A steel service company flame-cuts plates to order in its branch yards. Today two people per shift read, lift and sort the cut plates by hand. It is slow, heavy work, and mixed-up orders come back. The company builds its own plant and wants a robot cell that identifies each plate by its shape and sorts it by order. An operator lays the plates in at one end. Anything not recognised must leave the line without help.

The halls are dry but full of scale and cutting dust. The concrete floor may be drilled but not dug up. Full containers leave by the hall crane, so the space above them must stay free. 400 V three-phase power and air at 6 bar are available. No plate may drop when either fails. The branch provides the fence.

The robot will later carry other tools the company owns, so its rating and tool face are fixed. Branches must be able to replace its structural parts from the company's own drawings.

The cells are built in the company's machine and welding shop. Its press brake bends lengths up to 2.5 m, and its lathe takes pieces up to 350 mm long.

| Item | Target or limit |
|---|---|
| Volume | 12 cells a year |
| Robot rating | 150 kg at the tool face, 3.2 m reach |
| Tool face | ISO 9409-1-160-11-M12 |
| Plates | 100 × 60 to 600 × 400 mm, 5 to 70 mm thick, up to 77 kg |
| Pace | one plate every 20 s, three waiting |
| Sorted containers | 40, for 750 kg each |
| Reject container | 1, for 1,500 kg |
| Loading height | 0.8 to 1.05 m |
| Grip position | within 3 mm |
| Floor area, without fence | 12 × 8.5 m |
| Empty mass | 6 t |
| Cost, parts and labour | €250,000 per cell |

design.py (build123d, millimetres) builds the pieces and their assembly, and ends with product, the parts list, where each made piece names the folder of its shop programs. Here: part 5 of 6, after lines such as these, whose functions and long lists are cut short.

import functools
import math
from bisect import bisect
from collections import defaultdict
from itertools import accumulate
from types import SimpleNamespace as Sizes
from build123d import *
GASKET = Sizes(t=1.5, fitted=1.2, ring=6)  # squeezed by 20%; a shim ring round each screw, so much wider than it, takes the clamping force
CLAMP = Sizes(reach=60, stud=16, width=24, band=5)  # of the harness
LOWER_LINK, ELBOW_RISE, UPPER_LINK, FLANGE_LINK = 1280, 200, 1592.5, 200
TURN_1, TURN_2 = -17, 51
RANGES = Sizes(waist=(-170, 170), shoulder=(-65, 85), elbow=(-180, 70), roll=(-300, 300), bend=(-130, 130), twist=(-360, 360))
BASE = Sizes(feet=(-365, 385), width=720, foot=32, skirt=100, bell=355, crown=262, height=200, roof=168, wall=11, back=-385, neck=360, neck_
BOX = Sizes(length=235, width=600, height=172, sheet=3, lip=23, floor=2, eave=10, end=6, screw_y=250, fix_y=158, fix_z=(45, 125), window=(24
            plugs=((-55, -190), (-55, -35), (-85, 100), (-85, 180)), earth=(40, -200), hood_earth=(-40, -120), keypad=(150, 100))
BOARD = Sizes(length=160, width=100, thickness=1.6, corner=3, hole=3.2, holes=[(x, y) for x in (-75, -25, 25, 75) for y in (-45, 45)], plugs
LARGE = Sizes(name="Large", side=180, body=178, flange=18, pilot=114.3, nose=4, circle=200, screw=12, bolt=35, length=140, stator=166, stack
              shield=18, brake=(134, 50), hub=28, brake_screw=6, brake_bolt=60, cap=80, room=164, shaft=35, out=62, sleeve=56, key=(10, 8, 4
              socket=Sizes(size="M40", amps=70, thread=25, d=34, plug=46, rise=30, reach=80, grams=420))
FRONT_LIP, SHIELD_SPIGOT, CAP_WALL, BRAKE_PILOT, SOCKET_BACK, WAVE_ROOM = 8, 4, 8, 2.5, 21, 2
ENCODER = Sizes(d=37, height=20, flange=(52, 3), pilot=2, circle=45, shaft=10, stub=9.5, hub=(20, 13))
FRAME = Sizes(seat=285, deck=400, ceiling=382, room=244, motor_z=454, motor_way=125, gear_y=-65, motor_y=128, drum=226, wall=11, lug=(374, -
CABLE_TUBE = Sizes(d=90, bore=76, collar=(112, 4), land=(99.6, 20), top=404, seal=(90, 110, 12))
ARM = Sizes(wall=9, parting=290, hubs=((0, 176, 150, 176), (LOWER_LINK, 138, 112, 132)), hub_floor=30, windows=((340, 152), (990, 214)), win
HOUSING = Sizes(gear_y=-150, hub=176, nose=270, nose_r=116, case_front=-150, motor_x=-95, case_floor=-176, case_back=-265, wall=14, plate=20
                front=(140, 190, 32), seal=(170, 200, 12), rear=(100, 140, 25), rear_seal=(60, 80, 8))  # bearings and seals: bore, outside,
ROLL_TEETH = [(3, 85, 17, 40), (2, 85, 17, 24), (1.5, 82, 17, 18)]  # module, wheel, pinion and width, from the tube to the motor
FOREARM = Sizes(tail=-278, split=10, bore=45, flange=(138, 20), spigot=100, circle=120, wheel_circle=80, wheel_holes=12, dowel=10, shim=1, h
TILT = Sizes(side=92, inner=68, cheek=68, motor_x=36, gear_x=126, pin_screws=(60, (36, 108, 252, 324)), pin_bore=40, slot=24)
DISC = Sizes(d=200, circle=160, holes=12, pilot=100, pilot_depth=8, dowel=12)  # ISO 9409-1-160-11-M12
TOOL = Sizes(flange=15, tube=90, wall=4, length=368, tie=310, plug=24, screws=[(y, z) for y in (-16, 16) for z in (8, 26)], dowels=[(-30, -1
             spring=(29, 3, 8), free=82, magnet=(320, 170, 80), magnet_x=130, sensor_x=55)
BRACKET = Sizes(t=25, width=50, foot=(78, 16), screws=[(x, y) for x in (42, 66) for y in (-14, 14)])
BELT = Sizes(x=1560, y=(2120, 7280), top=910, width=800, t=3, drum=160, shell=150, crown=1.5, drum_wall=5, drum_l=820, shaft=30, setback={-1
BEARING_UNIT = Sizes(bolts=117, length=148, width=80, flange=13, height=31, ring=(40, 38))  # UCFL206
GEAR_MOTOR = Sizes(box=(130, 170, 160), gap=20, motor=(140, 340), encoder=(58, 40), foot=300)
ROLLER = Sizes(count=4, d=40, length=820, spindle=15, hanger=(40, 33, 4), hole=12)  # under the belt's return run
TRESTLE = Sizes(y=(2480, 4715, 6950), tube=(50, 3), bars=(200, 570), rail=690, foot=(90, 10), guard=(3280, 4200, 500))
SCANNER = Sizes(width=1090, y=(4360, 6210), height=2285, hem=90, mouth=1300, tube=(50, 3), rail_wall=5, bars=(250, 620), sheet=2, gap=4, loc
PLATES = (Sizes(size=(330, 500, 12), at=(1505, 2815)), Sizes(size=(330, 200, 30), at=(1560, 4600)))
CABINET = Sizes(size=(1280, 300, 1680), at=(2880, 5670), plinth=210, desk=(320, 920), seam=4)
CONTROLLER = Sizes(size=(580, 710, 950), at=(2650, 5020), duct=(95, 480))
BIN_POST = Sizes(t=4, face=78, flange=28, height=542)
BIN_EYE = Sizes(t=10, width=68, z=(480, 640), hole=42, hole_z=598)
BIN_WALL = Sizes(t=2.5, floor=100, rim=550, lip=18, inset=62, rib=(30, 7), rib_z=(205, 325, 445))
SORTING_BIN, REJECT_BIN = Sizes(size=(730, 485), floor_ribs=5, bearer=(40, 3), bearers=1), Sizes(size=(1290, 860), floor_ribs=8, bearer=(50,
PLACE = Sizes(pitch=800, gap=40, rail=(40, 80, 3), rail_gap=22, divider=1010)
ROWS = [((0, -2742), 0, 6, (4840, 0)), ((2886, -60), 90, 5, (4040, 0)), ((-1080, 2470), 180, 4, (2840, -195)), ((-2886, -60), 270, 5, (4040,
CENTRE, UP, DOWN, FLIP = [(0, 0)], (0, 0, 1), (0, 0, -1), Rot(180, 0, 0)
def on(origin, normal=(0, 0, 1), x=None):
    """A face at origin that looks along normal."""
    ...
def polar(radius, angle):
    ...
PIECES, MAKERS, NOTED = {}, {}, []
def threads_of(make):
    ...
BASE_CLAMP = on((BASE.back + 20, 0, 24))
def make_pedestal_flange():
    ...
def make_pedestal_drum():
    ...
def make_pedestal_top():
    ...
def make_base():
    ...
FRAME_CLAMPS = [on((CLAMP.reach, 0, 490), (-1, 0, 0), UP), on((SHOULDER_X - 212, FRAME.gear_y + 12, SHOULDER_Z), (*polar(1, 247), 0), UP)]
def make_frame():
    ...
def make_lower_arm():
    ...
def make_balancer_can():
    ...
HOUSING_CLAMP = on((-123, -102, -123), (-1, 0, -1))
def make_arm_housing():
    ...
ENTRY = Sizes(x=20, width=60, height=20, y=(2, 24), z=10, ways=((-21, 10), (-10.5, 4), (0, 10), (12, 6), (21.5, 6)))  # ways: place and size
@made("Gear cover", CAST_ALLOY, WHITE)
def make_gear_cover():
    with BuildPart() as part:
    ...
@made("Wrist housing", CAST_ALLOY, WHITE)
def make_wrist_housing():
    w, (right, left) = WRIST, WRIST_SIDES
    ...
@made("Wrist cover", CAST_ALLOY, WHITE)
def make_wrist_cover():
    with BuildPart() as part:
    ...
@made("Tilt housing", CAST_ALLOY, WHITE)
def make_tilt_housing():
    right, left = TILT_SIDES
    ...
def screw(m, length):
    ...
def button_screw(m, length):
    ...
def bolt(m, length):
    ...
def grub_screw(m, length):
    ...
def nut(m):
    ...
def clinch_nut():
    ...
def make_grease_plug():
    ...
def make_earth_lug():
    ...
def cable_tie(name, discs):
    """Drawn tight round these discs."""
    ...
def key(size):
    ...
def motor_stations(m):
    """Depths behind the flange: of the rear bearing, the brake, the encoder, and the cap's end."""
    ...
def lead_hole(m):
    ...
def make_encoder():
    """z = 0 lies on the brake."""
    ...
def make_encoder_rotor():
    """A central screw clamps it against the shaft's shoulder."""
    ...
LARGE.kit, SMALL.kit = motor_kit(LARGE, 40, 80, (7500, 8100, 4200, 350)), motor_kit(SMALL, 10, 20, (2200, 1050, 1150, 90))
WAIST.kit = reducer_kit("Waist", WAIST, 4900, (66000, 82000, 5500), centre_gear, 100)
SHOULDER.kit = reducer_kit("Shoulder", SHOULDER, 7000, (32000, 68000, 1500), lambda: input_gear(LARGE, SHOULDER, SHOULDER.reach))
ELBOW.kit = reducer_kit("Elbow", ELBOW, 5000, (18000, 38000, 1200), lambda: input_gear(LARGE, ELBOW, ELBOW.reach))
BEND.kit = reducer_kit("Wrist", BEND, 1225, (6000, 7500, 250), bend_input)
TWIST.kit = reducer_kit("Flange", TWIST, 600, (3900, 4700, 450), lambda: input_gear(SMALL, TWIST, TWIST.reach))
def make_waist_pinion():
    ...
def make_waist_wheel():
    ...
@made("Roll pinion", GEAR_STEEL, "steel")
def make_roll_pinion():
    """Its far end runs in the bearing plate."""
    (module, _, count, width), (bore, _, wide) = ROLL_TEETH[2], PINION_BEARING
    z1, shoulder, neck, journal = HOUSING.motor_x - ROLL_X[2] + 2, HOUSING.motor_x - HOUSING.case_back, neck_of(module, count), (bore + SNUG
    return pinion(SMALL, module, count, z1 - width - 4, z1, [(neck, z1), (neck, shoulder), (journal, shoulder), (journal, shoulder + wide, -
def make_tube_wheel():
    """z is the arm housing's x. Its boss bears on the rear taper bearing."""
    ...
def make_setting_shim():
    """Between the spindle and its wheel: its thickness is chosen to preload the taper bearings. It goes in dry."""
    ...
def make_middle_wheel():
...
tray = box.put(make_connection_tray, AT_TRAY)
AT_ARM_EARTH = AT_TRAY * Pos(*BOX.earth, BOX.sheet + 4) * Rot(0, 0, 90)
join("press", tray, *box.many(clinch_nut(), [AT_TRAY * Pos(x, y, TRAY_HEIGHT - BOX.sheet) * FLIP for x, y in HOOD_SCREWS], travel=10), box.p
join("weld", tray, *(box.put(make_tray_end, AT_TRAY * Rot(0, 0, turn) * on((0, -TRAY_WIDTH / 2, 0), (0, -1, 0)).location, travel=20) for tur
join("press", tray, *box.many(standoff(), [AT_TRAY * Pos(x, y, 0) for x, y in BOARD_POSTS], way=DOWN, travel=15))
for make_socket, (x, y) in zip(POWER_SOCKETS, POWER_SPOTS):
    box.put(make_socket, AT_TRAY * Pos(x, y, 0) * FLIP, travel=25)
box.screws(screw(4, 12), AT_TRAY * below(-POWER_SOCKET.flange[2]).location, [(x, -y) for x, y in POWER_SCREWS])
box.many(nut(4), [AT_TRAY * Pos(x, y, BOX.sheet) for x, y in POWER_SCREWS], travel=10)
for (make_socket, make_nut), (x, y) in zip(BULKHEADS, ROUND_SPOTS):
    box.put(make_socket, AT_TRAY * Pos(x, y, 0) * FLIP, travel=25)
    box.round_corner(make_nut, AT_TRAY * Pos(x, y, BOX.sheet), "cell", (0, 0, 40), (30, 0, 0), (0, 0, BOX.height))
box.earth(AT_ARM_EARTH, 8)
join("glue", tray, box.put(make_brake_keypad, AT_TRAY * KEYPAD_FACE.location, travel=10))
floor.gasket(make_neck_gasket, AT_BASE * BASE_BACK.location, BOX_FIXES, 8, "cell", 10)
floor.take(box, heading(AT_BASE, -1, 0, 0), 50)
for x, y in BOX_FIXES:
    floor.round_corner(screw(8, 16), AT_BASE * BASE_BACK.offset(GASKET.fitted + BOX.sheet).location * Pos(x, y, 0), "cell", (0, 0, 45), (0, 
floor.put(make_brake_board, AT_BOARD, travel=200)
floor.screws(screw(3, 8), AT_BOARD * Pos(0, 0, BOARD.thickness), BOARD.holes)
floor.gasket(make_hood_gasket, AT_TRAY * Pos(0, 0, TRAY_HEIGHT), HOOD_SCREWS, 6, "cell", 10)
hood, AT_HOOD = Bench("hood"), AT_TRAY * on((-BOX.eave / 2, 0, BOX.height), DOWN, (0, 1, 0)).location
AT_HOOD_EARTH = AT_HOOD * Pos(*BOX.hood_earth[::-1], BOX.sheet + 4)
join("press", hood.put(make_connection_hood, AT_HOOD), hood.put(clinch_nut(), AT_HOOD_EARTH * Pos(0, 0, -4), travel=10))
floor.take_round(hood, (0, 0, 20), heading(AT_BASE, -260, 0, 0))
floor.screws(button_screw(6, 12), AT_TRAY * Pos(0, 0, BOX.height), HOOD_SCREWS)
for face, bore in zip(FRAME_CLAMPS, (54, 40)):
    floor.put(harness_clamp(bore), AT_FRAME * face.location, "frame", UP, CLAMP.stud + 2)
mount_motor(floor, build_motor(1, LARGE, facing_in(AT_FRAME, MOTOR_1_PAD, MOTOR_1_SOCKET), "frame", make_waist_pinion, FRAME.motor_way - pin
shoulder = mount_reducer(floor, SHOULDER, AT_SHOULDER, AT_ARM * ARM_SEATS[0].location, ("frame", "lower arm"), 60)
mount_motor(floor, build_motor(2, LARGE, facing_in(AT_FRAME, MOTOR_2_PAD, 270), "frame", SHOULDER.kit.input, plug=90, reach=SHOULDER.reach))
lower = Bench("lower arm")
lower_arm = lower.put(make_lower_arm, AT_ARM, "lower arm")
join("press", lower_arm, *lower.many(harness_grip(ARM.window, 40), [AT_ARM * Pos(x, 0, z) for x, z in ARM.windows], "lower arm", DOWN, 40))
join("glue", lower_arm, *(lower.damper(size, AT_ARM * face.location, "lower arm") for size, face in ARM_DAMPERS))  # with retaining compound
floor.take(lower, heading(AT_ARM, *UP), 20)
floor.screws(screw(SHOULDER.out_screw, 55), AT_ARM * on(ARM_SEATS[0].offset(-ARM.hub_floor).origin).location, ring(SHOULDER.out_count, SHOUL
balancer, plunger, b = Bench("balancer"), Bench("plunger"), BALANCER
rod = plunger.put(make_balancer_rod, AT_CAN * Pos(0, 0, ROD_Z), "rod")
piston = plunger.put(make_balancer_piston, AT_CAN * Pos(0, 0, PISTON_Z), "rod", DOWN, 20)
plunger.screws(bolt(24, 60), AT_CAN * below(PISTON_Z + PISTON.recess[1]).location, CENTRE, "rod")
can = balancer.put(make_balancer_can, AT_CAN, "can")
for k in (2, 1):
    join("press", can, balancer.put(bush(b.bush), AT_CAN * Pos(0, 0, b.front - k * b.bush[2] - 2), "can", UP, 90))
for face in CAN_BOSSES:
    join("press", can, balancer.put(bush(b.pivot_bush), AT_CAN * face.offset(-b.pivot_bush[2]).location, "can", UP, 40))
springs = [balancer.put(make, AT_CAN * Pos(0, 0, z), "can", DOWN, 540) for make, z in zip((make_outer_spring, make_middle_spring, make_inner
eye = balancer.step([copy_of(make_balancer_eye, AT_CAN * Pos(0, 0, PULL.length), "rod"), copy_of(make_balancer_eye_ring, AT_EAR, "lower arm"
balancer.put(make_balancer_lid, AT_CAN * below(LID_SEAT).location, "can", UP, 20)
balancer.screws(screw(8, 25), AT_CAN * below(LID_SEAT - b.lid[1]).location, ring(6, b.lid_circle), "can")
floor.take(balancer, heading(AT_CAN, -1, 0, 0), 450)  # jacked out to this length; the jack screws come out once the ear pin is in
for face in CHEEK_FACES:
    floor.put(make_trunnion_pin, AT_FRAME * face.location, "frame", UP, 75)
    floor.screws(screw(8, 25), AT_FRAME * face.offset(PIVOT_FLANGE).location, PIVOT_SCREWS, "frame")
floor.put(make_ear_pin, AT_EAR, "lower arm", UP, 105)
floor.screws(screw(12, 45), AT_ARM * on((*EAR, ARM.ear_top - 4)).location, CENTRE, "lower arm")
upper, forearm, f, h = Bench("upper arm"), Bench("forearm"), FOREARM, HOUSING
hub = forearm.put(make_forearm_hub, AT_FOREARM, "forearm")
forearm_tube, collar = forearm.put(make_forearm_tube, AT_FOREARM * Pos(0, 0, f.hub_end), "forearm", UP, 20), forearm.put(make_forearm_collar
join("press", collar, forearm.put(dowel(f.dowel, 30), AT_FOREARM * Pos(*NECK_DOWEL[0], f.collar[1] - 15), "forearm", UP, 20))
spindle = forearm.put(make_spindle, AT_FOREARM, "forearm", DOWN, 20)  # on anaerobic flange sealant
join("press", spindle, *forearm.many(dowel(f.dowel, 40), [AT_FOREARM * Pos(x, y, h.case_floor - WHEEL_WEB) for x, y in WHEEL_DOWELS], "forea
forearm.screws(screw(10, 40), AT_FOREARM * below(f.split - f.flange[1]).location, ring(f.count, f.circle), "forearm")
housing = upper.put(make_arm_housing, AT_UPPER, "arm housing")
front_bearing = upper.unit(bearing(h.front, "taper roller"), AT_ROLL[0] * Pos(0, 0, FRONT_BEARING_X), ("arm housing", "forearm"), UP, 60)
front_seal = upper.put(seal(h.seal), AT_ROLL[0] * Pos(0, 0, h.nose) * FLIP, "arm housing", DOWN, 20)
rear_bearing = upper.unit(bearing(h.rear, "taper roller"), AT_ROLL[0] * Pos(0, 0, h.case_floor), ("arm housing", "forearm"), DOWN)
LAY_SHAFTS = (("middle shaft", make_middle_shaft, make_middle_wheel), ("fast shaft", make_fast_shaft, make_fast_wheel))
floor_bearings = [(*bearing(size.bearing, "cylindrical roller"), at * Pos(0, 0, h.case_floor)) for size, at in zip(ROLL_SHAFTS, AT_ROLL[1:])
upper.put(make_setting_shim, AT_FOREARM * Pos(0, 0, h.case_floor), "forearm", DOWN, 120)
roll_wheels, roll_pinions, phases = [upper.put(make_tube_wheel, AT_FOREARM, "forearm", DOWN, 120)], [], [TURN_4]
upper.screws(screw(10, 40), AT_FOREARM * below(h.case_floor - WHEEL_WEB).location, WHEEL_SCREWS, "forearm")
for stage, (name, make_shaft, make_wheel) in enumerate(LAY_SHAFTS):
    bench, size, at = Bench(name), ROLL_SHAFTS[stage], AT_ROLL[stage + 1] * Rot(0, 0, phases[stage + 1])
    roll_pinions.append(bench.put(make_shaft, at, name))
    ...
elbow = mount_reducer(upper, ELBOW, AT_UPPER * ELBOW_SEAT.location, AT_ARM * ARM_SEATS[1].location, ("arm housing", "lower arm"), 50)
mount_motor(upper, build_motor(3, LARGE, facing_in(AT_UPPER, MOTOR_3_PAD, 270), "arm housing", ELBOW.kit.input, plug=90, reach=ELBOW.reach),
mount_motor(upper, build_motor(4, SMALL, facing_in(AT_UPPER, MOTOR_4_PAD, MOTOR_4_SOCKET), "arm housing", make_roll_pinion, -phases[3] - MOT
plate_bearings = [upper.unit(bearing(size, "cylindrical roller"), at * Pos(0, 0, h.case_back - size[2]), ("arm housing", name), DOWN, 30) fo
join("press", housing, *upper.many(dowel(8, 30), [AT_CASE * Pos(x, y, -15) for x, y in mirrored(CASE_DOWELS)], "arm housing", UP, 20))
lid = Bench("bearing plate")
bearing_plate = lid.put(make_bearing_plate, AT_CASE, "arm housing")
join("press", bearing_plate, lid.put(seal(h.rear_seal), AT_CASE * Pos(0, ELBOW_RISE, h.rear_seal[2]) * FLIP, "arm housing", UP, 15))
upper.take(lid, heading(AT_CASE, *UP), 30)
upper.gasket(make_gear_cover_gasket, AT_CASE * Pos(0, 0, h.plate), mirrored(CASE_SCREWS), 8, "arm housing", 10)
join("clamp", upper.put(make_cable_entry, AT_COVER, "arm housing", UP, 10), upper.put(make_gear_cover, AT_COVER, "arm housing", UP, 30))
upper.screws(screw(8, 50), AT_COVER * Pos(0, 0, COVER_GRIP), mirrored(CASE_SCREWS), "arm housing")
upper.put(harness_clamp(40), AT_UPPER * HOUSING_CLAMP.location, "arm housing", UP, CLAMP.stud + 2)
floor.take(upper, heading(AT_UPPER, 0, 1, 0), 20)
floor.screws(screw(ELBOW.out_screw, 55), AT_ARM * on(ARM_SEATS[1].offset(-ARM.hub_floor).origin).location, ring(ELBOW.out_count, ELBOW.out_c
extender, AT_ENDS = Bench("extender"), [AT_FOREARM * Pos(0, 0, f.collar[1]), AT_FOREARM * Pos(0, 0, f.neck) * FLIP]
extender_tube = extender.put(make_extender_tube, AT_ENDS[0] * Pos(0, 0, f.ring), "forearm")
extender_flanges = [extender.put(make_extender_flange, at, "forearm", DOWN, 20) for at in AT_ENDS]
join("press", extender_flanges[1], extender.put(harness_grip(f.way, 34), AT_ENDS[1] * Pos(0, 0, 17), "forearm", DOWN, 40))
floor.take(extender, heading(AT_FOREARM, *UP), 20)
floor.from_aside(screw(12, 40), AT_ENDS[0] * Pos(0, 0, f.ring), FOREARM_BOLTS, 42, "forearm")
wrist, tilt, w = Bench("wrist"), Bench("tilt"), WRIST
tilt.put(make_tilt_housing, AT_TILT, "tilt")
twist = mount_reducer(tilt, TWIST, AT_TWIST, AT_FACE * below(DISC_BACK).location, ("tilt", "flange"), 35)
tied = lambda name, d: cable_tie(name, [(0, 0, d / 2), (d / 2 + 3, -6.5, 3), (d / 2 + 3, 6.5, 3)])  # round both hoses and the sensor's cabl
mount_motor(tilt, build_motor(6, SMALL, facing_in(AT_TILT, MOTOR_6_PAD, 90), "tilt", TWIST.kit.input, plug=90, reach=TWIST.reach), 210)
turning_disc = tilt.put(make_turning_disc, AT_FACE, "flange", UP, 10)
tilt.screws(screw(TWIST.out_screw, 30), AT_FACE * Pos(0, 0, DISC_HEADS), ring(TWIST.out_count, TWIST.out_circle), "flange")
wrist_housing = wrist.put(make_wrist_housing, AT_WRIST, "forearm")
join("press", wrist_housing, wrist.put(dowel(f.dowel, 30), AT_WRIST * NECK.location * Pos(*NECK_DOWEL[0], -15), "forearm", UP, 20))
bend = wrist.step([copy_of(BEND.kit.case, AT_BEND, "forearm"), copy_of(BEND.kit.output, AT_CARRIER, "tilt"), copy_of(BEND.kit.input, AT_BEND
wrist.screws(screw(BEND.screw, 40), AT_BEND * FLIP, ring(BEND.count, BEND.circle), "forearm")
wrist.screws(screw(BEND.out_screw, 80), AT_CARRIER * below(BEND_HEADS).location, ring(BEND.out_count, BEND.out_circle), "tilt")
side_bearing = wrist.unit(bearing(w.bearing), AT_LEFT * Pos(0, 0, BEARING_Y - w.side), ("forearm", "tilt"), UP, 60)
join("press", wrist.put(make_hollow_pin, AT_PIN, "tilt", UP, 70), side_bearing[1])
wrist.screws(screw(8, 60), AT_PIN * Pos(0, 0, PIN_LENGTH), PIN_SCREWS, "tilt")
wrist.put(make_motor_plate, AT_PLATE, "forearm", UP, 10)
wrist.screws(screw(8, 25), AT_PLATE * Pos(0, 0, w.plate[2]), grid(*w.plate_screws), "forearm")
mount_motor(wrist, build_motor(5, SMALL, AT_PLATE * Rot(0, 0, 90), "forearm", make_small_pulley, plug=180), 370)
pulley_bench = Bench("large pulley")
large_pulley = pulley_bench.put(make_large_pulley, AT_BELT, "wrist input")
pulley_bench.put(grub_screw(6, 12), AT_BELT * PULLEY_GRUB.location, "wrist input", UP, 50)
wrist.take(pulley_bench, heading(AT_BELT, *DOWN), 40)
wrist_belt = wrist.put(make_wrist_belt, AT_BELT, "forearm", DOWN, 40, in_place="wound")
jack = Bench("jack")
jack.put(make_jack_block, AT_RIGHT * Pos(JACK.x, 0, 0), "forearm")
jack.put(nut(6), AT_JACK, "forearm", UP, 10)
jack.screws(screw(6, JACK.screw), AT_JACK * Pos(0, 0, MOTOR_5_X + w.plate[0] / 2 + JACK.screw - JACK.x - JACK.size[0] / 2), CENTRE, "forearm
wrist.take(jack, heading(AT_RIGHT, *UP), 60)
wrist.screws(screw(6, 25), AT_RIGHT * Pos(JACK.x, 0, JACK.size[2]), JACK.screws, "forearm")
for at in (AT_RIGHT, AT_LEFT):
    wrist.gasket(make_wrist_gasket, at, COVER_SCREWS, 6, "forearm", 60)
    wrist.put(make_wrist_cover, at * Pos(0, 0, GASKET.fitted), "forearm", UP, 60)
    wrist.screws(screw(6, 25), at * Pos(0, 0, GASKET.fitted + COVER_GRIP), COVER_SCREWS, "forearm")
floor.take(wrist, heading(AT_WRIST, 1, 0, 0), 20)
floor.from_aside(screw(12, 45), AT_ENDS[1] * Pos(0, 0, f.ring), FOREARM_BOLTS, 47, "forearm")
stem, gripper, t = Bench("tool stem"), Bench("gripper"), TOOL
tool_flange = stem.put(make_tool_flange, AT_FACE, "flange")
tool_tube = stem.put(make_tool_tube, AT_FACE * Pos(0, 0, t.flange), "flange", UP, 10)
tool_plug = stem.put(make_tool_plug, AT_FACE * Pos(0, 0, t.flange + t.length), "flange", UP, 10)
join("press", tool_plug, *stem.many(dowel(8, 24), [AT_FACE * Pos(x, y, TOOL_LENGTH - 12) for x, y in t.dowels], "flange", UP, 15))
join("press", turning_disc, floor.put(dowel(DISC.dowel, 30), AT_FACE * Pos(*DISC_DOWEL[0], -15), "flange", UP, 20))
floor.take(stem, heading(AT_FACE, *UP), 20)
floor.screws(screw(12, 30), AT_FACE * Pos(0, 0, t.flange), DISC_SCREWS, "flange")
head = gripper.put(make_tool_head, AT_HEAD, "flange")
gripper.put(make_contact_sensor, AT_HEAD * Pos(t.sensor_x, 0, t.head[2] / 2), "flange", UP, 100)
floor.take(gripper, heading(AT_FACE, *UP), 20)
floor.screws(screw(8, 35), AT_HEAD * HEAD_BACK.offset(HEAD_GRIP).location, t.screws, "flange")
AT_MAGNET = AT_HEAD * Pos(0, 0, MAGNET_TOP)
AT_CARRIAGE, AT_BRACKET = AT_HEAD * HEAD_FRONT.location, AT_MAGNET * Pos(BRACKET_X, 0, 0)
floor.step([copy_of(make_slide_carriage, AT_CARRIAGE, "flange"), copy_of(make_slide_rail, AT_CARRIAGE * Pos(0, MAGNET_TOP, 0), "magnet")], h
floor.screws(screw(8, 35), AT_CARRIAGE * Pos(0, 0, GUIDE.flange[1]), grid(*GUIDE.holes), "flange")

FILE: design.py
slide_springs = floor.many(make_slide_spring, [AT_MAGNET * Pos(x, y, 0) for x, y in ROD_SPOTS], "flange", DOWN, 50)
magnet = floor.put(make_magnet, AT_MAGNET, "magnet", DOWN, 20)
slide_rods = floor.many(make_slide_rod, [AT_MAGNET * Pos(x, y, 0) for x, y in ROD_SPOTS], "magnet", UP, 160)
floor.put(make_slide_bracket, AT_BRACKET, "magnet", UP, 140)
floor.screws(screw(8, 40), AT_BRACKET * on((BRACKET.t, 0, 0), (1, 0, 0)).location, RAIL_SCREWS, "magnet")
floor.screws(screw(10, 35), AT_BRACKET * Pos(0, 0, BRACKET.foot[1]), BRACKET.screws, "magnet")

# ---------------------------------------------------------------- conveyor
conveyor, c = Bench("conveyor"), BELT
stand = lambda origin, z, x: Plane(origin, x_dir=x, z_dir=z).location
web = lambda side, y, end: stand((c.x + side * c.outside / 2, y, DRUM_Z), (-side, 0, 0), (0, 0, side * end))  # its y points to that end
END_Y = {-1: c.y[0] + c.end_l / 2, 1: c.y[1] - c.end_l / 2}
ties_y = [DRUM_Y[0] + 160 + k * (DRUM_Y[1] - DRUM_Y[0] - 320) / (c.ties - 1) for k in range(c.ties)]
sides, bed_ties = {}, []
for side in (-1, 1):
    sides[side, 0] = conveyor.put(make_middle_side, web(side, sum(c.y) / 2, 1), way=DOWN, travel=70)
    if side < 0:
        for end in (-1, 1):
            sides[side, end] = conveyor.put(make_drive_side if end < 0 else make_take_up_side, web(side, END_Y[end], end), way=(0, 1, 0), travel=20)
        bed_ties = conveyor.many(make_bed_tie, [stand((c.x - INSIDE / 2, y, c.top - c.t - c.bed[1] - c.tie[0] / 2), (1, 0, 0), UP) for y in ties_y], travel=70)
    else:
        for end in (-1, 1):
            sides[side, end] = conveyor.put(make_end_side if end < 0 else make_take_up_side, web(side, END_Y[end], end), way=DOWN, travel=70)
    join("weld", sides[side, 0], sides[side, -1], sides[side, 1])  # butt welds, ground flush
join("press", sides[-1, -1], conveyor.put(clinch_nut(), web(-1, END_Y[-1], -1) * Pos(*BELT_EARTH, SIDE_T), travel=70))
section_at = lambda y: (y > c.y[1] - c.end_l) - (y < c.y[0] + c.end_l)
for tie, y in zip(bed_ties, ties_y):
    join("weld", tie, sides[-1, section_at(y)], sides[1, section_at(y)])
beds = [conveyor.put(make_slider_bed, Pos(c.x, BED_Y + end * BED_L / 2, c.top - c.t - c.bed[1]), travel=30) for end in (-1, 1)]
for bed, carried in zip(beds, (bed_ties[: c.ties // 2 + 1], bed_ties[c.ties // 2 :])):
    join("weld", bed, *carried)  # stitched from below
for guide in conveyor.many(make_belt_guide, [stand((c.x + side * (c.width / 2 + c.guide_gap + c.guide[0] / 2), BED_Y + BED_L, c.top - c.t + c.guide[1] / 2), (0, -1, 0), (1, 0, 0)) for side in (-1, 1)], way=(0, 1, 0), travel=30):
    join("weld", guide, *beds)  # stitch welds
AT_LUGS = {side: web(side, END_Y[1], 1) * stand((0, SHAFT_Y[1] - LUG.block[1] / 2 - LUG.gap, 0), (0, -1, 0), (-1, 0, 0)) for side in (-1, 1)}
for side, at in AT_LUGS.items():
    join("weld", sides[side, 1], conveyor.put(make_take_up_lug, at, way=(0, 1, 0), travel=30))
join("weld", conveyor.put(make_nip_guard, Pos(c.x, c.y[1] - c.nip_guard / 2, DRUM_Z - SIDE_H / 2) * FLIP, travel=20), sides[-1, 1], sides[1, 1])  # stitch welds
ROLLER_Z = DRUM_Z - c.drum / 2 - c.t - ROLLER.d / 2
AT_ROLLERS = [stand((c.x, DRUM_Y[0] + (k + 1) * (DRUM_Y[1] - DRUM_Y[0]) / (ROLLER.count + 1), ROLLER_Z), (1, 0, 0), (0, 1, 0)) for k in range(ROLLER.count)]
hanger_at = lambda at, side: at * Rot(0, 90 - 90 * side, 0) * Pos(0, 0, HANGER_X)
for at in AT_ROLLERS:
    for side in (-1, 1):
        join("weld", sides[side, section_at(at.position.Y)], conveyor.put(make_roller_hanger, hanger_at(at, side), way=(0, -1, 0), travel=40))
legs, leg, tube_w = {}, TRESTLE, TRESTLE.tube[0]
for y in leg.y:
    for side in (-1, 1):
        legs[side, y] = conveyor.put(make_trestle_leg, Pos(c.x + side * LEG_X, y, leg.foot[1]), way=DOWN, travel=20)
        join("weld", legs[side, y], sides[side, section_at(y)], conveyor.put(make_trestle_foot, Pos(c.x + side * LEG_X, y, 0) * Rot(0, 0, 90 + 90 * side), way=DOWN, travel=20))
    for bar in conveyor.many(make_trestle_bar, [stand((c.x - LEG_X + tube_w / 2, y, z), (1, 0, 0), (0, 1, 0)) for z in leg.bars], way=(1, 0, 0), travel=60):
        join("weld", bar, legs[-1, y], legs[1, y])
long_rails = {}
for side in (-1, 1):
    for y0, y1 in zip(leg.y, leg.y[1:]):
        long_rails[side, y0] = conveyor.put(make_trestle_rail, stand((c.x + side * LEG_X, y0 + tube_w / 2, leg.rail), (0, 1, 0), (side, 0, 0)), way=(1, 0, 0), travel=60)
        join("weld", long_rails[side, y0], legs[side, y0], legs[side, y1])
corner = tube_w / 2 - 2 * leg.tube[1]
rail_tie = cable_tie("Rail", [(-corner, -corner, 6), (corner, -corner, 6), (tube_w / 2 + 5, 0, 5), (tube_w / 2 + 3, 9, 3), (corner, corner, 6), (-corner, corner, 6)])
for y, rail in ((3000, 0), (4400, 0), (5400, 1)):  # for the belt motor's cables
    join("tie", long_rails[-1, leg.y[rail]], conveyor.put(rail_tie, stand((c.x - LEG_X, y, leg.rail), (0, 1, 0), (1, 0, 0)), in_place="tied"))
join("weld", long_rails[-1, leg.y[0]], conveyor.put(make_belt_guard, stand((c.x - LEG_X - tube_w / 2, sum(leg.guard[:2]) / 2, (leg.guard[2] + leg.rail + 10) / 2), (-1, 0, 0), (0, 1, 0)), travel=20))

laggings = []
for end, y, name, make_shaft in ((-1, DRUM_Y[0], "drive drum", make_drive_shaft), (1, DRUM_Y[1], "idler drum", make_idler_shaft)):
    drum, at = Bench(name), stand((c.x, y, DRUM_Z), (-1, 0, 0), UP)
    shaft = drum.put(make_shaft, at * Pos(0, 0, -SHAFT_L / 2), name)
    shell = drum.put(make_drum_shell, at * Pos(0, 0, -c.drum_l / 2), name, DOWN, 900)
    for turn in (Location(), FLIP):
        join("weld", drum.put(make_drum_disc, at * turn * Pos(0, 0, c.drum_l / 2 - 18), name, UP, 260), shaft, shell)  # fillet welds
    laggings.append(drum.put(make_drum_lagging, at * Pos(0, 0, -c.drum_l / 2), name, DOWN, 900))
    join("glue", shell, laggings[-1])
    units = [web(side, END_Y[end], end) * Pos(0, SHAFT_Y[end], SIDE_T) for side in (-1, 1)]
    for unit in units:
        drum.unit((make_drum_bearing_housing, make_drum_bearing_ring), unit, ("cell", name), DOWN, 220)
        drum.screws(grub_screw(6, 6), unit * RING_GRUB.offset(1).location, CENTRE, name)
    conveyor.take(drum, (0, end, 0), 260)
    for unit in units:
        spots = [(side * BEARING_UNIT.bolts / 2, 0) for side in (-1, 1)]
        if end > 0:
            conveyor.put(make_take_up_block, unit * Pos(0, 0, -SIDE_T) * FLIP, travel=20)
        conveyor.screws(bolt(12, 45 if end > 0 else 30), unit * Pos(0, 0, -SIDE_T - LUG.block[2] * (end > 0)) * FLIP, spots)
        conveyor.many(nut(12), [unit * Pos(x, 0, BEARING_UNIT.flange) for x, _ in spots], travel=20)
for at in AT_LUGS.values():
    conveyor.put(nut(10), at * Pos(0, LUG.screw_z, LUG.t), travel=20)
    conveyor.screws(screw(10, LUG.screw), at * Pos(0, LUG.screw_z, LUG.screw - LUG.gap), CENTRE)
for (side, end), channel in sides.items():
    for x, y in COVER_HOLES * (end > 0):  # set with a hand squeezer, once the bearings have passed
        join("press", channel, conveyor.round_corner(clinch_nut(), web(side, END_Y[end], end) * Pos(x, y, SIDE_T), "cell", (0, 0, 10), (0, 80, 0)))
AT_BELT_EARTH = web(-1, END_Y[-1], -1) * Pos(*BELT_EARTH, 0) * FLIP * Rot(0, 0, 90)
conveyor.earth(AT_BELT_EARTH, 10)
AT_DRIVE = stand((c.x - c.outside / 2, DRUM_Y[0], DRUM_Z), (-1, 0, 0), UP)
conveyor.put(key(c.key), AT_DRIVE * on((c.shaft / 2 - c.key[1] * 0.6, 0, GEAR_MOTOR.gap + GEAR_MOTOR.box[0] / 2), (1, 0, 0), UP).location, "drive drum", UP, 10)
# The discharge end, inside the fence, stays open: rejects fall off the drum into their bin
conveyor.put(make_end_cover, stand((c.x, c.y[1] + SIDE_T + END_GAP, DRUM_Z - (SIDE_H - c.cover[0]) / 2), (0, -1, 0), (1, 0, 0)), way=DOWN, travel=60)
for side in (-1, 1):
    conveyor.screws(button_screw(6, 12), web(side, END_Y[1], 1) * Pos(0, 0, -SIDE_T) * Rot(0, 180, 0), COVER_HOLES)
belt_motor = conveyor.unit((make_belt_motor, make_belt_motor_shaft), AT_DRIVE, ("cell", "drive drum"), UP, 160)
conveyor.screws(grub_screw(6, 10), AT_DRIVE * HOLLOW_GRUB.location, CENTRE, "drive drum")
conveyor.round_corner(screw(10, 20), AT_DRIVE * Pos(0, GEAR_MOTOR.foot, -SIDE_T) * FLIP, "cell", (0, 0, 110), (-700, -250, 0))
conveyor_belt = conveyor.put(make_conveyor_belt, stand((c.x, 0, DRUM_Z), (1, 0, 0), (0, 1, 0)), in_place="wound")  # drawn through open, and spliced
rollers = []
for k, at in enumerate(AT_ROLLERS, 1):
    rollers.append(conveyor.unit((make_return_roller, make_return_roller_spindle), at, (f"return roller {k}", "cell"), (0, -1, 0), 110)[0])
    for side in (-1, 1):
        conveyor.screws(screw(8, 16), hanger_at(at, side) * Pos(0, 0, ROLLER.hanger[2]), CENTRE)
floor.take(conveyor, (0, 1, 0), 1200)

# ---------------------------------------------------------------- scanner housing
cage, s = Bench("scanner frame"), SCANNER
POST_X, POST_Y = (FRAME_W - TUBE) / 2, (FRAME_L - TUBE) / 2
AT_SCANNER = Pos(c.x, SCANNER_Y, 0)
across = lambda y, z, out: AT_SCANNER * stand((-out * (POST_X - TUBE / 2), y, z), (out, 0, 0), (0, out, 0))
posts, side_rails = {}, {}
for side in (-1, 1):
    for end in (-1, 1):
        at = AT_SCANNER * Pos(side * POST_X, end * POST_Y, s.foot)
        if (side, end) == (1, -1):
            cross_rails = cage.many(make_cross_rail, [across(e * POST_Y, z, e) for e in (-1, 1) for z in RAIL_Z[1:]], way=(0, 0, -1), travel=20)
        posts[side, end] = cage.put(make_scanner_post, at * Pos(0, 0, s.foot_plate), way=(side, 0, 0) if end < 0 else (0, 1, 0), travel=20)
        join("weld", posts[side, end], cage.put(make_post_plate, at, way=DOWN, travel=20))
        if end < 0:
            side_rails[side] = cage.many(make_side_rail, [AT_SCANNER * stand((side * POST_X, TUBE / 2 - POST_Y, z), (0, 1, 0), (side, 0, 0)) for z in RAIL_Z], travel=20)
    for rail in side_rails[side]:
        join("weld", rail, posts[side, -1], posts[side, 1])
for rail, end in zip(cross_rails, (-1, -1, 1, 1)):
    join("weld", rail, posts[-1, end], posts[1, end])
beam = cage.put(make_cross_bar, across(0, RAIL_Z[2], 1), way=(0, 1, 0), travel=60)
join("weld", beam, side_rails[-1][2], side_rails[1][2])
AT_OPTICS = AT_SCANNER * stand((24, 0, RAIL_Z[2] - TUBE / 2), (1, 0, 0), (0, 1, 0))
join("weld", beam, cage.put(make_optics_plate, AT_OPTICS, way=(0, -1, 0), travel=20))
liners = [cage.put(make_side_liner, AT_SCANNER * stand((side * (POST_X - TUBE / 2), 0, (s.mouth + s.bars[1] + TUBE) / 2 - TUBE / 4), (-side, 0, 0), (0, 1, 0)), travel=20) for side in (-1, 1)]
for side, liner in zip((-1, 1), liners):
    join("weld", liner, posts[side, -1], posts[side, 1])  # stitch welds
join("weld", cage.put(make_light_shield, stand((c.x, s.shield[0], (s.mouth + s.shield[1]) / 2), (0, 1, 0), (1, 0, 0)), way=(0, -1, 0), travel=330), *liners)
join("weld", cage.put(make_roof, AT_SCANNER * Pos(0, 0, FRAME_TOP), travel=20), side_rails[-1][2], side_rails[1][2])
CLIP_X, CLIP_Y = c.x + POST_X - TUBE / 2, CABINET.at[1]
for rail, z in zip(side_rails[1], RAIL_Z[:2]):
    join("glue", rail, cage.put(make_cable_clip, stand((CLIP_X, CLIP_Y, z), (-1, 0, 0), (0, 1, 0)), travel=10))
for side, end in posts:
    cage.put(nut(16), AT_SCANNER * Pos(side * POST_X, end * POST_Y, s.foot) * FLIP, travel=20)  # locks the foot
    cage.put(make_levelling_foot, AT_SCANNER * Pos(side * POST_X, end * POST_Y, 0), way=DOWN, travel=50)
floor.take(cage, UP, 1000)
for end in (-1, 1):
    floor.many(make_tie_bar, [AT_SCANNER * stand((2 - FRAME_W / 2, end * (POST_Y - TUBE), z), (1, 0, 0), UP) for z in s.bars], way=(0, end, 0), travel=60)
    outside = AT_SCANNER * stand((0, end * FRAME_L / 2, 0), (0, end, 0), (-end, 0, 0))
    spots = [(side * POST_X, z) for side in (-1, 1) for z in s.bars]
    floor.screws(screw(10, 110), outside, spots)
    floor.many(nut(10), [outside * Pos(x, z, -2 * TUBE) * FLIP for x, z in spots], travel=20)
for make, each in zip((make_camera, make_line_laser), OPTICS):
    floor.put(make, AT_OPTICS * optic_place(each), way=DOWN, travel=20)
    floor.screws(screw(6, 16), AT_OPTICS * optic_place(each) * Pos(0, 0, 6), OPTIC_SCREWS)
floor.put(make_roof_eye, AT_SCANNER * Pos(0, POST_Y, s.height), travel=70)
floor.put(nut(12), AT_SCANNER * Pos(0, POST_Y, FRAME_TOP - TUBE) * FLIP, travel=20)
AT_PANELS = {end: AT_SCANNER * stand((0, end * FRAME_L / 2, 0), (0, end, 0), (-end, 0, 0)) for end in (-1, 1)}
infeed = Bench("infeed panel")
join("weld", infeed.put(make_infeed_panel, AT_PANELS[1]), infeed.put(make_infeed_shelf, Pos(c.x, s.y[1] + s.shelf[1] / 2, s.mouth), way=(0, 1, 0), travel=20))
AT_STOP = AT_PANELS[1] * Pos(-STOP_SCREWS[0][0], s.stop[1], 0)
infeed.put(make_stop_station, AT_STOP * Pos(0, 0, s.sheet), travel=20)
infeed.screws(screw(6, 12), AT_STOP * FLIP, [(0, -80), (0, 80)])
floor.take(infeed, (0, 1, 0), 20)
floor.put(make_front_panel, AT_PANELS[-1], travel=20)
for at in AT_PANELS.values():
    floor.screws(button_screw(5, 10), at * Pos(0, 0, s.sheet), [(side * PANEL_SCREW, z) for side in (-1, 1) for z in RAIL_Z[1:]])
for side in (-1, 1):
    for end in (-1, 1):
        at, service = AT_SCANNER * stand((side * FRAME_W / 2, end * DOOR_Y, 0), (side, 0, 0), (0, side, 0)), (side, end) == (-1, -1)
        if service:
            panel = Bench("service panel")
            panel.put(make_service_panel, at)
            panel.many(PANEL_LOCK[0], [at * Pos(-LOCK_X, z, s.sheet) for z in s.locks], travel=25)
            panel.many(PANEL_LOCK[1], [at * Pos(-LOCK_X, z, 0) * FLIP for z in s.locks], travel=25)
            floor.take(panel, heading(at, *UP), 30)
        else:
            floor.put(make_side_panel, at, travel=20)
        floor.screws(button_screw(5, 10), at * Pos(0, 0, s.sheet), [(k * DOOR_SCREW, z) for k in (-1, 1) for z in RAIL_Z])

# ---------------------------------------------------------------- cabinets, rails, bins and plates
AT_CABINET, AT_CONTROLLER = Pos(*CABINET.at, 0), Pos(*CONTROLLER.at, 0)
cabinet = floor.unit((make_cabinet_plinth, make_cabinet, make_operator_panel), AT_CABINET, ["cell"] * 3)
controller = [*(copy_of(make, AT_CONTROLLER, "cell") for make in (make_controller, make_controller_door, make_controller_panel)), *(copy_of(make_controller_skid, AT_CONTROLLER * Pos(0, side * SKID_Y, 0), "cell") for side in (-1, 1)),
              *(copy_of(make_controller_handle, AT_CONTROLLER * Pos(0, side * HANDLE_Y, CONTROLLER.size[2]), "cell") for side in (-1, 1))]
floor.step(controller, UP, 150)

rails, bins = [], [(Pos(*REJECT_BIN.at, 0), REJECT_BIN, (make_reject_bin_post, make_reject_bin_trough, make_reject_bin_wall, make_reject_bin_bearer, make_reject_bin_eye))]
PAIR = 2 * SORTING_BIN.size[1] + PLACE.gap
for (middle, turn, count, (length, shift)), make_stop in zip(ROWS, (make_long_stop_rail, make_side_stop_rail, make_short_stop_rail, make_side_stop_rail)):
    row, z = Pos(*middle, 0) * Rot(0, 0, turn), PLACE.rail[1] / 2
    rails.append(floor.put(make_stop, row * stand((shift - length / 2, PAIR / 2 + PLACE.rail_gap + PLACE.rail[0] / 2, z), (1, 0, 0), (0, 1, 0)), way=(0, 1, 0)))
    rails += floor.many(make_divider_rail, [row * stand(((k - count / 2) * PLACE.pitch, PAIR / 2, z), (0, -1, 0), (1, 0, 0)) for k in range(count + 1)], way=(0, 1, 0))
    bins += [(row * Pos((k - (count - 1) / 2) * PLACE.pitch, side * (SORTING_BIN.size[1] + PLACE.gap) / 2, 0), SORTING_BIN, (make_bin_post, make_bin_trough, make_bin_wall, make_bin_bearer, make_bin_eye)) for k in range(count) for side in (-1, 1)]


def build_bin(number, at, size, makes):
    """Walls lap inside the posts and are stitch welded to them; the eyes are welded all round."""
    bench, (half_x, half_y) = Bench(f"bin {number}"), (v / 2 for v in size.size)
    trough = bench.put(makes[1], at * Pos(0, 0, BIN_WALL.floor))
    bearers = [at * stand((2 * BIN_POST.t - half_x, 2 * half_y * (k + 1) / (size.bearers + 1) - half_y, BIN_WALL.floor - size.bearer[0] / 2), (1, 0, 0), UP) for k in range(size.bearers)]
    join("weld", trough, *bench.many(makes[3], bearers, way=(-1, 0, 0), travel=20))
    corners = []
    for sy in (-1, 1):
        wall = bench.put(makes[2], at * stand((0, sy * (half_y - BIN_POST.t), BIN_WALL.floor + WALL_H / 2), (0, -sy, 0), UP), way=DOWN, travel=20)
        join("weld", wall, trough)
        for sx in (-1, 1):
            inset = BIN_POST.face / 2 / math.sqrt(2)
            post = at * stand((sx * (half_x - inset), sy * (half_y - inset), 0), (-sx, -sy, 0), (sy, -sx, 0))
            corners.append(bench.put(makes[0], post * Pos(0, BIN_POST.height / 2, 0), way=DOWN, travel=60))
            join("weld", corners[-1], wall, trough, bench.put(makes[4], post * Pos(0, 0, -BIN_EYE.t), way=DOWN, travel=20))
    floor.take(bench, (0, -1, 0) if size is REJECT_BIN else UP, 100)
    return corners


BIN_FEET = [post for number, each in enumerate(bins) for post in build_bin(number + 1, *each)]
picked = floor.put(make_large_plate, Pos(*PLATES[0].at, c.top), "magnet", (0, -1, 0), 700)
join("magnet", picked, magnet)
join("rests", floor.put(make_small_plate, Pos(*PLATES[1].at, c.top), way=(0, -1, 0), travel=400), conveyor_belt)


# ================================================================ cables and hoses

LINKS = {"cell": AT_BASE, "frame": AT_FRAME, "lower arm": AT_ARM, "arm housing": AT_UPPER, "forearm": AT_WRIST, "tilt": AT_TILT, "flange": AT_DISC, "magnet": AT_MAGNET}
HYBRID, TAIL, HOSE, SENSOR = {"Large": 13, "Small": 10}, 4, 6, 4


def via(body, *points, at=None):
    """Corners of a cable's way, in a link's own axes."""
    return [(body, spot(at or LINKS[body], *point)) for point in points]


def cable(d, corners, finish="black rubber"):
    """Straight runs, and a bend of 3.2 diameters or more at each corner."""
    runs = [b - a for (_, a), (_, b) in zip(corners, corners[1:])]
    through = [(*corners[0], runs[0])]
    for (body, corner), before, after in zip(corners[1:], runs, runs[1:]):
        lean = math.tan(math.radians(before.get_angle(after)) / 2)
        back = max(3.2 * d * lean, min(4 * d * lean, before.length / 3, after.length / 3), 2)
        through += [(body, corner - before.normalized() * back, before), (body, corner + after.normalized() * back, after)]
    through.append((*corners[-1], runs[-1]))
    return {"d": d, "finish": finish, "through": [[body, tuple(at), tuple(way.normalized())] for body, at, way in through]}

def strand(trunk, shift):
    """One cable of a bundle: shift lies across the first run, and is carried round each corner."""
    ways = [(b - a).normalized() for (_, a), (_, b) in zip(trunk, trunk[1:])]
    corners = []
    for (body, corner), before, after in zip(trunk, [ways[0], *ways], [*ways, ways[-1]]):
        mitre = shift.dot(after) / (1 + before.dot(after))
        corners.append((body, corner + shift - before * mitre))
        shift -= (before + after) * mitre
    return corners


def into_plug(axis, lead=60):
    s = MOTORS[axis].m.socket
    return via(MOTORS[axis].body, (s.reach + lead, 0, s.rise), (s.reach, 0, s.rise), at=MOTORS[axis].socket)


def from_bulkhead(k, x, y):
    x, y = BOX.plugs[k][0] + x, BOX.plugs[k][1] + y
    return via("cell", (x, y, 20), (x, y, BASE.neck_h / 2), at=AT_TRAY)


def from_power(axis, x):
    """Three motors on each power socket."""
    return from_bulkhead(axis > 3, x, 30 * ((axis - 1) % 3 - 1))


def motor_leads(motor):
    """From the socket to the windings, the brake and the encoder."""
    m, s, r = motor.m, motor_stations(motor.m), lead_hole(motor.m)[0]
    z, inside = SOCKET_BACK - s.end, m.body / 2 - 7
    ways = [(m.lead - 2, [(inside + 1 - m.lead / 2, 0, z), (r, 0, z + 30), (r, 0, -m.stack[1] - m.winding)]), (2, [(inside, 5, z), (m.brake[0] / 2 - 16, 5, z), (m.brake[0] / 2 - 16, 5, -s.brake - m.brake[1])]),
            (2, [(inside, -5, z), (ENCODER.d / 2 - 1, -5, z)])]
    return [cable(d, via(motor.body, *points, at=motor.at)) for d, points in ways]


BASE_RING, DRUM_RING, HOUSING_RING = (face.offset(CLAMP.reach).origin for face in (BASE_CLAMP, FRAME_CLAMPS[1], HOUSING_CLAMP))
(LOW_WINDOW, _), (HIGH_WINDOW, _) = ARM.windows
# The harness twists between the clamps in base and frame. Its loops lie along the lower arm's inner side: 980 long at the shoulder, where 810 are needed, and 620 at the elbow, for 590
TRUNK = [*via("cell", (BASE.back - 40, 0, BASE_RING.Z), (0, 0, BASE_RING.Z), (0, 0, CABLE_TUBE.top - 20)), *via("frame", (0, 0, 550), (DRUM_RING.X, DRUM_RING.Y, 690), (DRUM_RING.X, DRUM_RING.Y, 990)),
         *via("lower arm", (130, 300, 108), (LOW_WINDOW + 100, 130, 85), (LOW_WINDOW + 125, 0, 80), (LOW_WINDOW, 0, 80), (LOW_WINDOW, 0, 270), (HIGH_WINDOW, 0, 310), (HIGH_WINDOW, 0, 140), (HIGH_WINDOW - 180, 30, 135), (HIGH_WINDOW - 170, 160, 140)),
         *via("arm housing", (HOUSING_RING.X, -182, HOUSING_RING.Z), (HOUSING_RING.X, -20, HOUSING_RING.Z))]
SLOTS = [heading(AT_BASE, 0, y, z) for y, z in ((-14, 14), (14, 14), (0, 0), (13, -2), (-13, -2), (7, -12), (-4, -12), (-11, -13), (0, 11))]  # motors 1 to 6, two hoses, sensor
STRANDS = [strand(TRUNK, shift) for shift in SLOTS]
COVER_X = HOUSING.case_back - HOUSING.plate - GASKET.fitted - ENTRY.z


def to_wrist(way, y, z):
    """Into the gear cover, and through the spindle to the grip at the wrist's neck."""
    side = -ENTRY.x - ENTRY.ways[way][0]
    return [*via("arm housing", (COVER_X, side, -120), (COVER_X, side, 60), (COVER_X - 20, y, ELBOW_RISE - 80), (COVER_X - 20, y, ELBOW_RISE + z), (FOREARM.tail + 40, y, ELBOW_RISE + z)),
            *via("forearm", (300, y, ELBOW_RISE + z), (FOREARM.neck + 10, y, ELBOW_RISE + z), at=AT_UPPER)]


def to_tilt(x, y, z):
    """Round motor 5, under the left cover and through the hollow pin."""
    return [*via("forearm", (-370, 80 + x, 2 * z), (-150, 166 + x, 2 * z)), *via("forearm", (x, 168 + x / 2, z), at=AT_TILT), *via("tilt", (x, y, z))]


def to_tool(k):
    """From the tie on the wrist to that on the tool, in a loop round the tube that is long enough for a full turn of the flange either way."""
    side, lift, steps = 6.5 * k, TOOL.tube / 2 + 24, 8
    angles = [-90 - TURN_6 * (1 - n / steps) + 160 * math.sin(math.pi * n / steps) ** 2 for n in range(steps + 1)]
    loop = via("flange", *((42 + 31 * n + side * math.sin(2 * math.pi * n / steps), *polar(lift, angle + 6.5 * k * abs(math.cos(2 * math.pi * n / steps)))) for n, angle in enumerate(angles) if 0 < n < steps))
    return [*via("tilt", (-95 - 8 * k, 80, -9 * k), (-95 - 8 * k, 80 + 7 * k, -106), (60, 30 + 8 * k, -102), (TILT.gear_x - 16, side, -94.6), (TILT.gear_x + 16, side, -94.6), (FLANGE_LINK - 40, side, -DISC.d / 2 - 6), (FLANGE_LINK + 32, side, -DISC.d / 2 - 6)),
            *loop, *via("flange", (TOOL.tie - 22, side, -TOOL.tube / 2 - 3.1), (TOOL.tie + 22, side, -TOOL.tube / 2 - 3.1))]


def in_scanner(start, k):
    """Down the scanner's right wall to the cabinet's plinth."""
    x, y = CLIP_X - 5.1, CLIP_Y + 6.2 * (k - 1)
    return [*start, *via("cell", (x, y, start[-1][1].Z), (x, y, 30), (CABINET.at[0] - CABINET.size[0] / 2, y, 30), at=Location())]


SOCKET_DEPTH = motor_stations(LARGE).end - SOCKET_BACK
TO_MOTORS = {1: [*STRANDS[0][:4], *via("frame", (-20, 5, FRAME.motor_z + SOCKET_DEPTH)), *into_plug(1, 50)],
             2: [*STRANDS[1][:4], *via("frame", (30, 50, 760), (120, FRAME.motor_y + SOCKET_DEPTH, 671)), *into_plug(2)],
             3: [*STRANDS[2], *via("arm housing", (-190, SOCKET_DEPTH, -109)), *into_plug(3)],
             4: [*STRANDS[3], *via("arm housing", (-120, 305, -60)), *into_plug(4)],
             5: [*STRANDS[4], *to_wrist(2, -10, 6), *via("forearm", (-410, 20, 20), (-385, 103, 60)), *into_plug(5, 50)],
             6: [*STRANDS[5], *to_wrist(0, 2, 8), *to_tilt(8, 72, 0), *via("tilt", (-119, 80, 0)), *into_plug(6, 33)]}
RAIL_INSIDE = LEG_X - BELT.outside / 2 - TRESTLE.tube[0] / 2 - 5.1
BELT_CABLE = via("cell", (TERMINAL_BOX[0] + 15, TERMINAL_BOX[1] + 34, TERMINAL_BOX[2]), (TERMINAL_BOX[0] + 15, 520, TERMINAL_BOX[2]), (-190, 560, 20), (-190, 560, RAIL_INSIDE), (TRESTLE.rail - DRUM_Z, 700, RAIL_INSIDE),
                 (TRESTLE.rail - DRUM_Z, CABINET.at[1] - DRUM_Y[0] - 20, RAIL_INSIDE), at=AT_DRIVE)
ENCODER_END = BELT_MOTOR_AXIS.offset(GEAR_MOTOR.motor[1] + GEAR_MOTOR.encoder[1]).origin
ENCODER_CABLE = via("cell", ENCODER_END, (ENCODER_END.X, 500, ENCODER_END.Z), (-200, 535, 20), (-200, 535, RAIL_INSIDE + 2), (TRESTLE.rail - DRUM_Z - 9, 700, RAIL_INSIDE + 2),
                    (TRESTLE.rail - DRUM_Z - 9, CABINET.at[1] - DRUM_Y[0] - 40, RAIL_INSIDE + 2), at=AT_DRIVE)
CABLES = [*(cable(HYBRID[MOTORS[axis].m.name], [*from_power(axis, 5), *way], "dark grey rubber") for axis, way in TO_MOTORS.items()),
          *(lead for axis in TO_MOTORS for lead in motor_leads(MOTORS[axis])),
          *(cable(HOSE, [*from_bulkhead(3, 0, 5 * side), *STRANDS[6 + k], *to_wrist(3 + k, -2 - 5 * side, -8), *to_tilt(0, 74, 8.5 * side), *to_tool(-side),
                         *via("magnet", (port[0] - 50, *port[1:]), port)]) for k, (side, port) in enumerate(zip((-1, 1), MAGNET_PORTS))),
          cable(SENSOR, [*from_bulkhead(2, 0, 6), *STRANDS[8], *to_wrist(1, 11, -2), *to_tilt(-6, 83, 0), *to_tool(0),
                         *via("flange", (-45, 60, -25), (-35, 62, 50), (0, 40, 100), (TOOL.sensor_x, 0, 100), (TOOL.sensor_x, 0, TOOL.head[2] / 2 + 14), at=AT_HEAD)]),
          *(cable(TAIL, [*from_power(axis, -8), *via("cell", (x, y, 60), (x, y, 12), at=AT_BOARD)], "grey rubber") for axis, (x, y) in enumerate(BOARD.plugs, 1)),
          cable(6, [*from_bulkhead(2, 0, -4), *via("cell", (*BOARD.inlet, 70), (*BOARD.inlet, 12), at=AT_BOARD)], "grey rubber"),
          cable(2, [*via("cell", (0, 0, 0), (0, 0, -15), at=AT_TRAY * KEYPAD_FACE.location), *via("cell", (*BOARD.keys, 70), (*BOARD.keys, 8), at=AT_BOARD)], "grey rubber"),
          cable(4, [*from_bulkhead(0, 0, 48), *via("cell", (60, 0, 50), (60, 0, 3.5), (22, 0, 3.5), at=AT_ARM_EARTH)], "green rubber"),
          cable(4, [*from_bulkhead(1, 0, -48), *via("cell", (60, 0, 40), (60, 0, 3.5), (22, 0, 3.5), at=AT_HOOD_EARTH)], "green rubber"),
          cable(4, [*via("cell", (TERMINAL_BOX[0] - 5, TERMINAL_BOX[1] + 34, TERMINAL_BOX[2] - 20), (TERMINAL_BOX[0] - 5, 470, 50), at=AT_DRIVE), *via("cell", (55, -50, 6), (55, 0, 3.5), (22, 0, 3.5), at=AT_BELT_EARTH)], "green rubber"),
          *(cable(d, [*way, *via("cell", (way[-1][1].X, way[-1][1].Y, 30), (CABINET.at[0] - CABINET.size[0] / 2, way[-1][1].Y, 30), at=Location())]) for d, way in ((10, BELT_CABLE), (6, ENCODER_CABLE))),
          *(cable(6, in_scanner(via("cell", (0, 43, -24), (0, 110, -24), at=AT_OPTICS * optic_place(each)) + via("cell", (0, 200, RAIL_Z[2] - 110 - 20 * k), at=AT_SCANNER), k)) for k, each in enumerate(OPTICS)),
          cable(6, in_scanner(via("cell", (0, 0, SCANNER.sheet), (0, 0, -120), at=AT_STOP), 2)),
          *(cable(d, via("cell", (x, CABINET.at[1] - CABINET.size[1] / 2 + 7, 110), (x, CONTROLLER.at[1] + CONTROLLER.size[1] / 2 - 2, 110), at=Location())) for d, x in ((18, CONTROLLER.at[0] - 40), (10, CONTROLLER.at[0])))]

# ================================================================ joints

POSE = Sizes(waist=TURN_1, shoulder=TURN_2, elbow=TURN_3, roll=TURN_4, bend=TURN_5, twist=TURN_6)
UPRIGHT_ARM, STRETCHED = {"shoulder": -POSE.shoulder}, {"elbow": -70}
ON_BELT, OVER_BELT, OVER_BIN = (dict(zip(vars(POSE), turns)) for turns in ((0, 0, 0, 0, 0, 0), (0, -9.5, -7, 15, -1.5, -22), (178, -44, 46.5, 15, 85, -61)))  # the plate stays level
# In a bin the gripper tips by 26 degrees, so that its stem clears the rim, and sets the plate's far edge on the floor before the magnet lets go
AT_RIM, IN_BIN = (dict(zip(vars(POSE), turns)) for turns in ((184.8, -21.9, 41.1, 14.7, 67.7, -65), (185, -10.2, 37.4, 30, 68.6, -83)))
ROLL_RATIOS = [-wheel / count for _, wheel, count, _ in ROLL_TEETH]


def hinge(name, parent, child, at, axis=UP, **more):
    """The arm's ranges count from the calibration holes."""
    limits = getattr(RANGES, name, None)
    ends = {"range": [round(end - getattr(POSE, name), 2) for end in limits], "after": STRETCHED if name == "shoulder" else UPRIGHT_ARM} if limits else {}
    return {"name": name, "type": "hinge", "on": parent, "moves": child, "at": tuple(at.position), "axis": tuple(heading(at, *axis)), **ends, **more}


def geared(follower, driver, ratio, *between, **more):
    return {"follows": follower, "drive": driver, "ratio": ratio, "between": list(between), **more}


def drive(joint, axis, rated, peak, speed):
    return {"joint": joint, "by": MOTORS[axis].by, "rated": rated, "peak": peak, "speed": speed, "brake": True}


def copies(make):
    return [at * make() for at in PLACES[make.name]]

def with_threads(name):
    threads = threads_of(MAKERS[name])
    return {**PIECES[name], "threads": threads} if threads else PIECES[name]


if __name__ == "__main__":
    assembly = Compound(children=[
        *copies(make_pedestal_flange),  # Pedestal flange
        *copies(make_pedestal_drum),  # Pedestal drum
        *copies(make_pedestal_top),  # Pedestal top
        *copies(MAKERS["Dowel 20x50"]),  # Dowel 20x50
        *copies(MAKERS["Waist gear case"]),  # Waist gear case
        *copies(MAKERS["Waist gear output"]),  # Waist gear output
        *copies(MAKERS["Waist gear input"]),  # Waist gear input
        *copies(MAKERS["Waist gear case seal"]),  # Waist gear case seal
        *copies(MAKERS["Waist gear tube seal"]),  # Waist gear tube seal
        *copies(make_waist_wheel),  # Waist wheel
        *copies(MAKERS["Screw M8x45"]),  # Screw M8x45
        *copies(make_frame),  # Frame
        *copies(MAKERS["Shaft seal 90x110x12"]),  # Shaft seal 90x110x12
        *copies(make_grease_plug),  # Grease plug
        *copies(MAKERS["Screw M16x65"]),  # Screw M16x65
        *copies(make_base),  # Base
        *copies(make_cable_tube),  # Cable tube
        *copies(make_stop_pin),  # Stop pin
        *copies(MAKERS["Grub screw M10x16"]),  # Grub screw M10x16
        *copies(MAKERS["Harness clamp 54"]),  # Harness clamp 54
        *copies(MAKERS["Screw M16x50"]),  # Screw M16x50
        *copies(MAKERS["Washer M24"]),  # Washer M24
        *copies(MAKERS["Bolt M24x70"]),  # Bolt M24x70
        *copies(make_connection_tray),  # Connection tray
        *copies(make_tray_end),  # Tray end
        *copies(MAKERS["Standoff M3x10"]),  # Standoff M3x10
        *copies(MAKERS["Main power socket"]),  # Main power socket
        *copies(MAKERS["Wrist power socket"]),  # Wrist power socket
        *copies(MAKERS["Screw M4x12"]),  # Screw M4x12
        *copies(MAKERS["Nut M4"]),  # Nut M4
        *copies(MAKERS["Signal socket"]),  # Signal socket
        *copies(MAKERS["Signal socket nut"]),  # Signal socket nut
        *copies(MAKERS["Air coupling"]),  # Air coupling
        *copies(MAKERS["Air coupling nut"]),  # Air coupling nut
        *copies(MAKERS["Clinch nut M6"]),  # Clinch nut M6
        *copies(make_earth_lug),  # Earth lug
        *copies(MAKERS["Screw M6x8"]),  # Screw M6x8
        *copies(make_brake_keypad),  # Brake keypad
        *copies(make_neck_gasket),  # Neck gasket
        *copies(MAKERS["Shim ring M8"]),  # Shim ring M8
        *copies(MAKERS["Screw M8x16"]),  # Screw M8x16
        *copies(make_brake_board),  # Brake board
        *copies(MAKERS["Screw M3x8"]),  # Screw M3x8
        *copies(make_hood_gasket),  # Hood gasket
        *copies(MAKERS["Shim ring M6"]),  # Shim ring M6
        *copies(make_connection_hood),  # Connection hood
        *copies(MAKERS["Button screw M6x12"]),  # Button screw M6x12
        *copies(MAKERS["Harness clamp 40"]),  # Harness clamp 40
        *copies(MAKERS["Large motor shaft"]),  # Large motor shaft
        *copies(MAKERS["Large motor rotor"]),  # Large motor rotor
        *copies(MAKERS["Large motor housing"]),  # Large motor housing
        *copies(MAKERS["Ball bearing 40x80 outer ring"]),  # Ball bearing 40x80 outer ring
        *copies(MAKERS["Ball bearing 40x80 inner ring"]),  # Ball bearing 40x80 inner ring
        *copies(MAKERS["Large motor stator"]),  # Large motor stator
        *copies(MAKERS["Ball bearing 30x62 outer ring"]),  # Ball bearing 30x62 outer ring
        *copies(MAKERS["Ball bearing 30x62 inner ring"]),  # Ball bearing 30x62 inner ring
        *copies(MAKERS["Wave washer 62"]),  # Wave washer 62
        *copies(MAKERS["Large motor shield"]),  # Large motor shield
        *copies(MAKERS["Large motor brake"]),  # Large motor brake
        *copies(MAKERS["Large motor brake disc"]),  # Large motor brake disc
        *copies(MAKERS["Screw M6x60"]),  # Screw M6x60
        *copies(make_encoder),  # Encoder
        *copies(make_encoder_rotor),  # Encoder rotor
        *copies(MAKERS["Large motor cap"]),  # Large motor cap
        *copies(MAKERS["Screw M6x110"]),  # Screw M6x110
        *copies(MAKERS["Large motor socket"]),  # Large motor socket
        *copies(MAKERS["Shaft seal 40x62x7"]),  # Shaft seal 40x62x7
        *copies(MAKERS["O ring 120x2.5"]),  # O ring 120x2.5
        *copies(MAKERS["Key 10x8x45"]),  # Key 10x8x45
        *copies(make_waist_pinion),  # Waist pinion
        *copies(MAKERS["Screw M8x70"]),  # Screw M8x70
        *copies(MAKERS["Screw M12x35"]),  # Screw M12x35
        *copies(MAKERS["Shoulder gear case"]),  # Shoulder gear case
        *copies(MAKERS["Shoulder gear output"]),  # Shoulder gear output
        *copies(MAKERS["Shoulder gear case seal"]),  # Shoulder gear case seal
        *copies(MAKERS["Screw M16x60"]),  # Screw M16x60
        *copies(MAKERS["Shoulder gear input"]),  # Shoulder gear input
        *copies(MAKERS["Screw M8x120"]),  # Screw M8x120
        *copies(make_lower_arm),  # Lower arm
        *copies(MAKERS["Harness grip 100"]),  # Harness grip 100
        *copies(MAKERS["Damper pin 40"]),  # Damper pin 40
        *copies(MAKERS["Damper sleeve 56"]),  # Damper sleeve 56
        *copies(MAKERS["Damper pin 30"]),  # Damper pin 30
        *copies(MAKERS["Damper sleeve 46"]),  # Damper sleeve 46
        *copies(MAKERS["Screw M16x55"]),  # Screw M16x55
        *copies(make_balancer_rod),  # Balancer rod
        *copies(make_balancer_piston),  # Balancer piston
        *copies(MAKERS["Bolt M24x60"]),  # Bolt M24x60
        *copies(make_balancer_can),  # Balancer can
        *copies(MAKERS["Bush 50x55x40"]),  # Bush 50x55x40
        *copies(MAKERS["Bush 50x55x25"]),  # Bush 50x55x25
        *copies(make_outer_spring),  # Outer spring
        *copies(make_middle_spring),  # Middle spring
        *copies(make_inner_spring),  # Inner spring
        *copies(make_core_spring),  # Core spring
        *copies(make_balancer_eye),  # Balancer eye
        *copies(make_balancer_eye_ring),  # Balancer eye ring
        *copies(make_balancer_lid),  # Balancer lid
        *copies(MAKERS["Screw M8x25"]),  # Screw M8x25
        *copies(make_trunnion_pin),  # Trunnion pin
        *copies(make_ear_pin),  # Ear pin
        *copies(MAKERS["Screw M12x45"]),  # Screw M12x45
        *copies(make_forearm_hub),  # Forearm hub
        *copies(make_forearm_tube),  # Forearm tube
        *copies(make_forearm_collar),  # Forearm collar
        *copies(MAKERS["Dowel 10x30"]),  # Dowel 10x30
        *copies(make_spindle),  # Spindle
        *copies(MAKERS["Dowel 10x40"]),  # Dowel 10x40
        *copies(MAKERS["Screw M10x40"]),  # Screw M10x40
        *copies(make_arm_housing),  # Arm housing
        *copies(MAKERS["Taper roller bearing 140x190 outer ring"]),  # Taper roller bearing 140x190 outer ring
        *copies(MAKERS["Taper roller bearing 140x190 inner ring"]),  # Taper roller bearing 140x190 inner ring
        *copies(MAKERS["Shaft seal 170x200x12"]),  # Shaft seal 170x200x12
        *copies(MAKERS["Taper roller bearing 100x140 outer ring"]),  # Taper roller bearing 100x140 outer ring
        *copies(MAKERS["Taper roller bearing 100x140 inner ring"]),  # Taper roller bearing 100x140 inner ring
        *copies(MAKERS["Cylindrical roller bearing 25x52 outer ring"]),  # Cylindrical roller bearing 25x52 outer ring
        *copies(MAKERS["Cylindrical roller bearing 25x52 inner ring"]),  # Cylindrical roller bearing 25x52 inner ring
        *copies(MAKERS["Cylindrical roller bearing 17x40 outer ring"]),  # Cylindrical roller bearing 17x40 outer ring
        *copies(MAKERS["Cylindrical roller bearing 17x40 inner ring"]),  # Cylindrical roller bearing 17x40 inner ring
        *copies(make_setting_shim),  # Setting shim
        *copies(make_tube_wheel),  # Tube wheel
        *copies(make_middle_shaft),  # Middle shaft
        *copies(MAKERS["Key 8x7x22"]),  # Key 8x7x22
        *copies(make_middle_wheel),  # Middle wheel
        *copies(make_fast_shaft),  # Fast shaft
        *copies(MAKERS["Key 6x6x16"]),  # Key 6x6x16
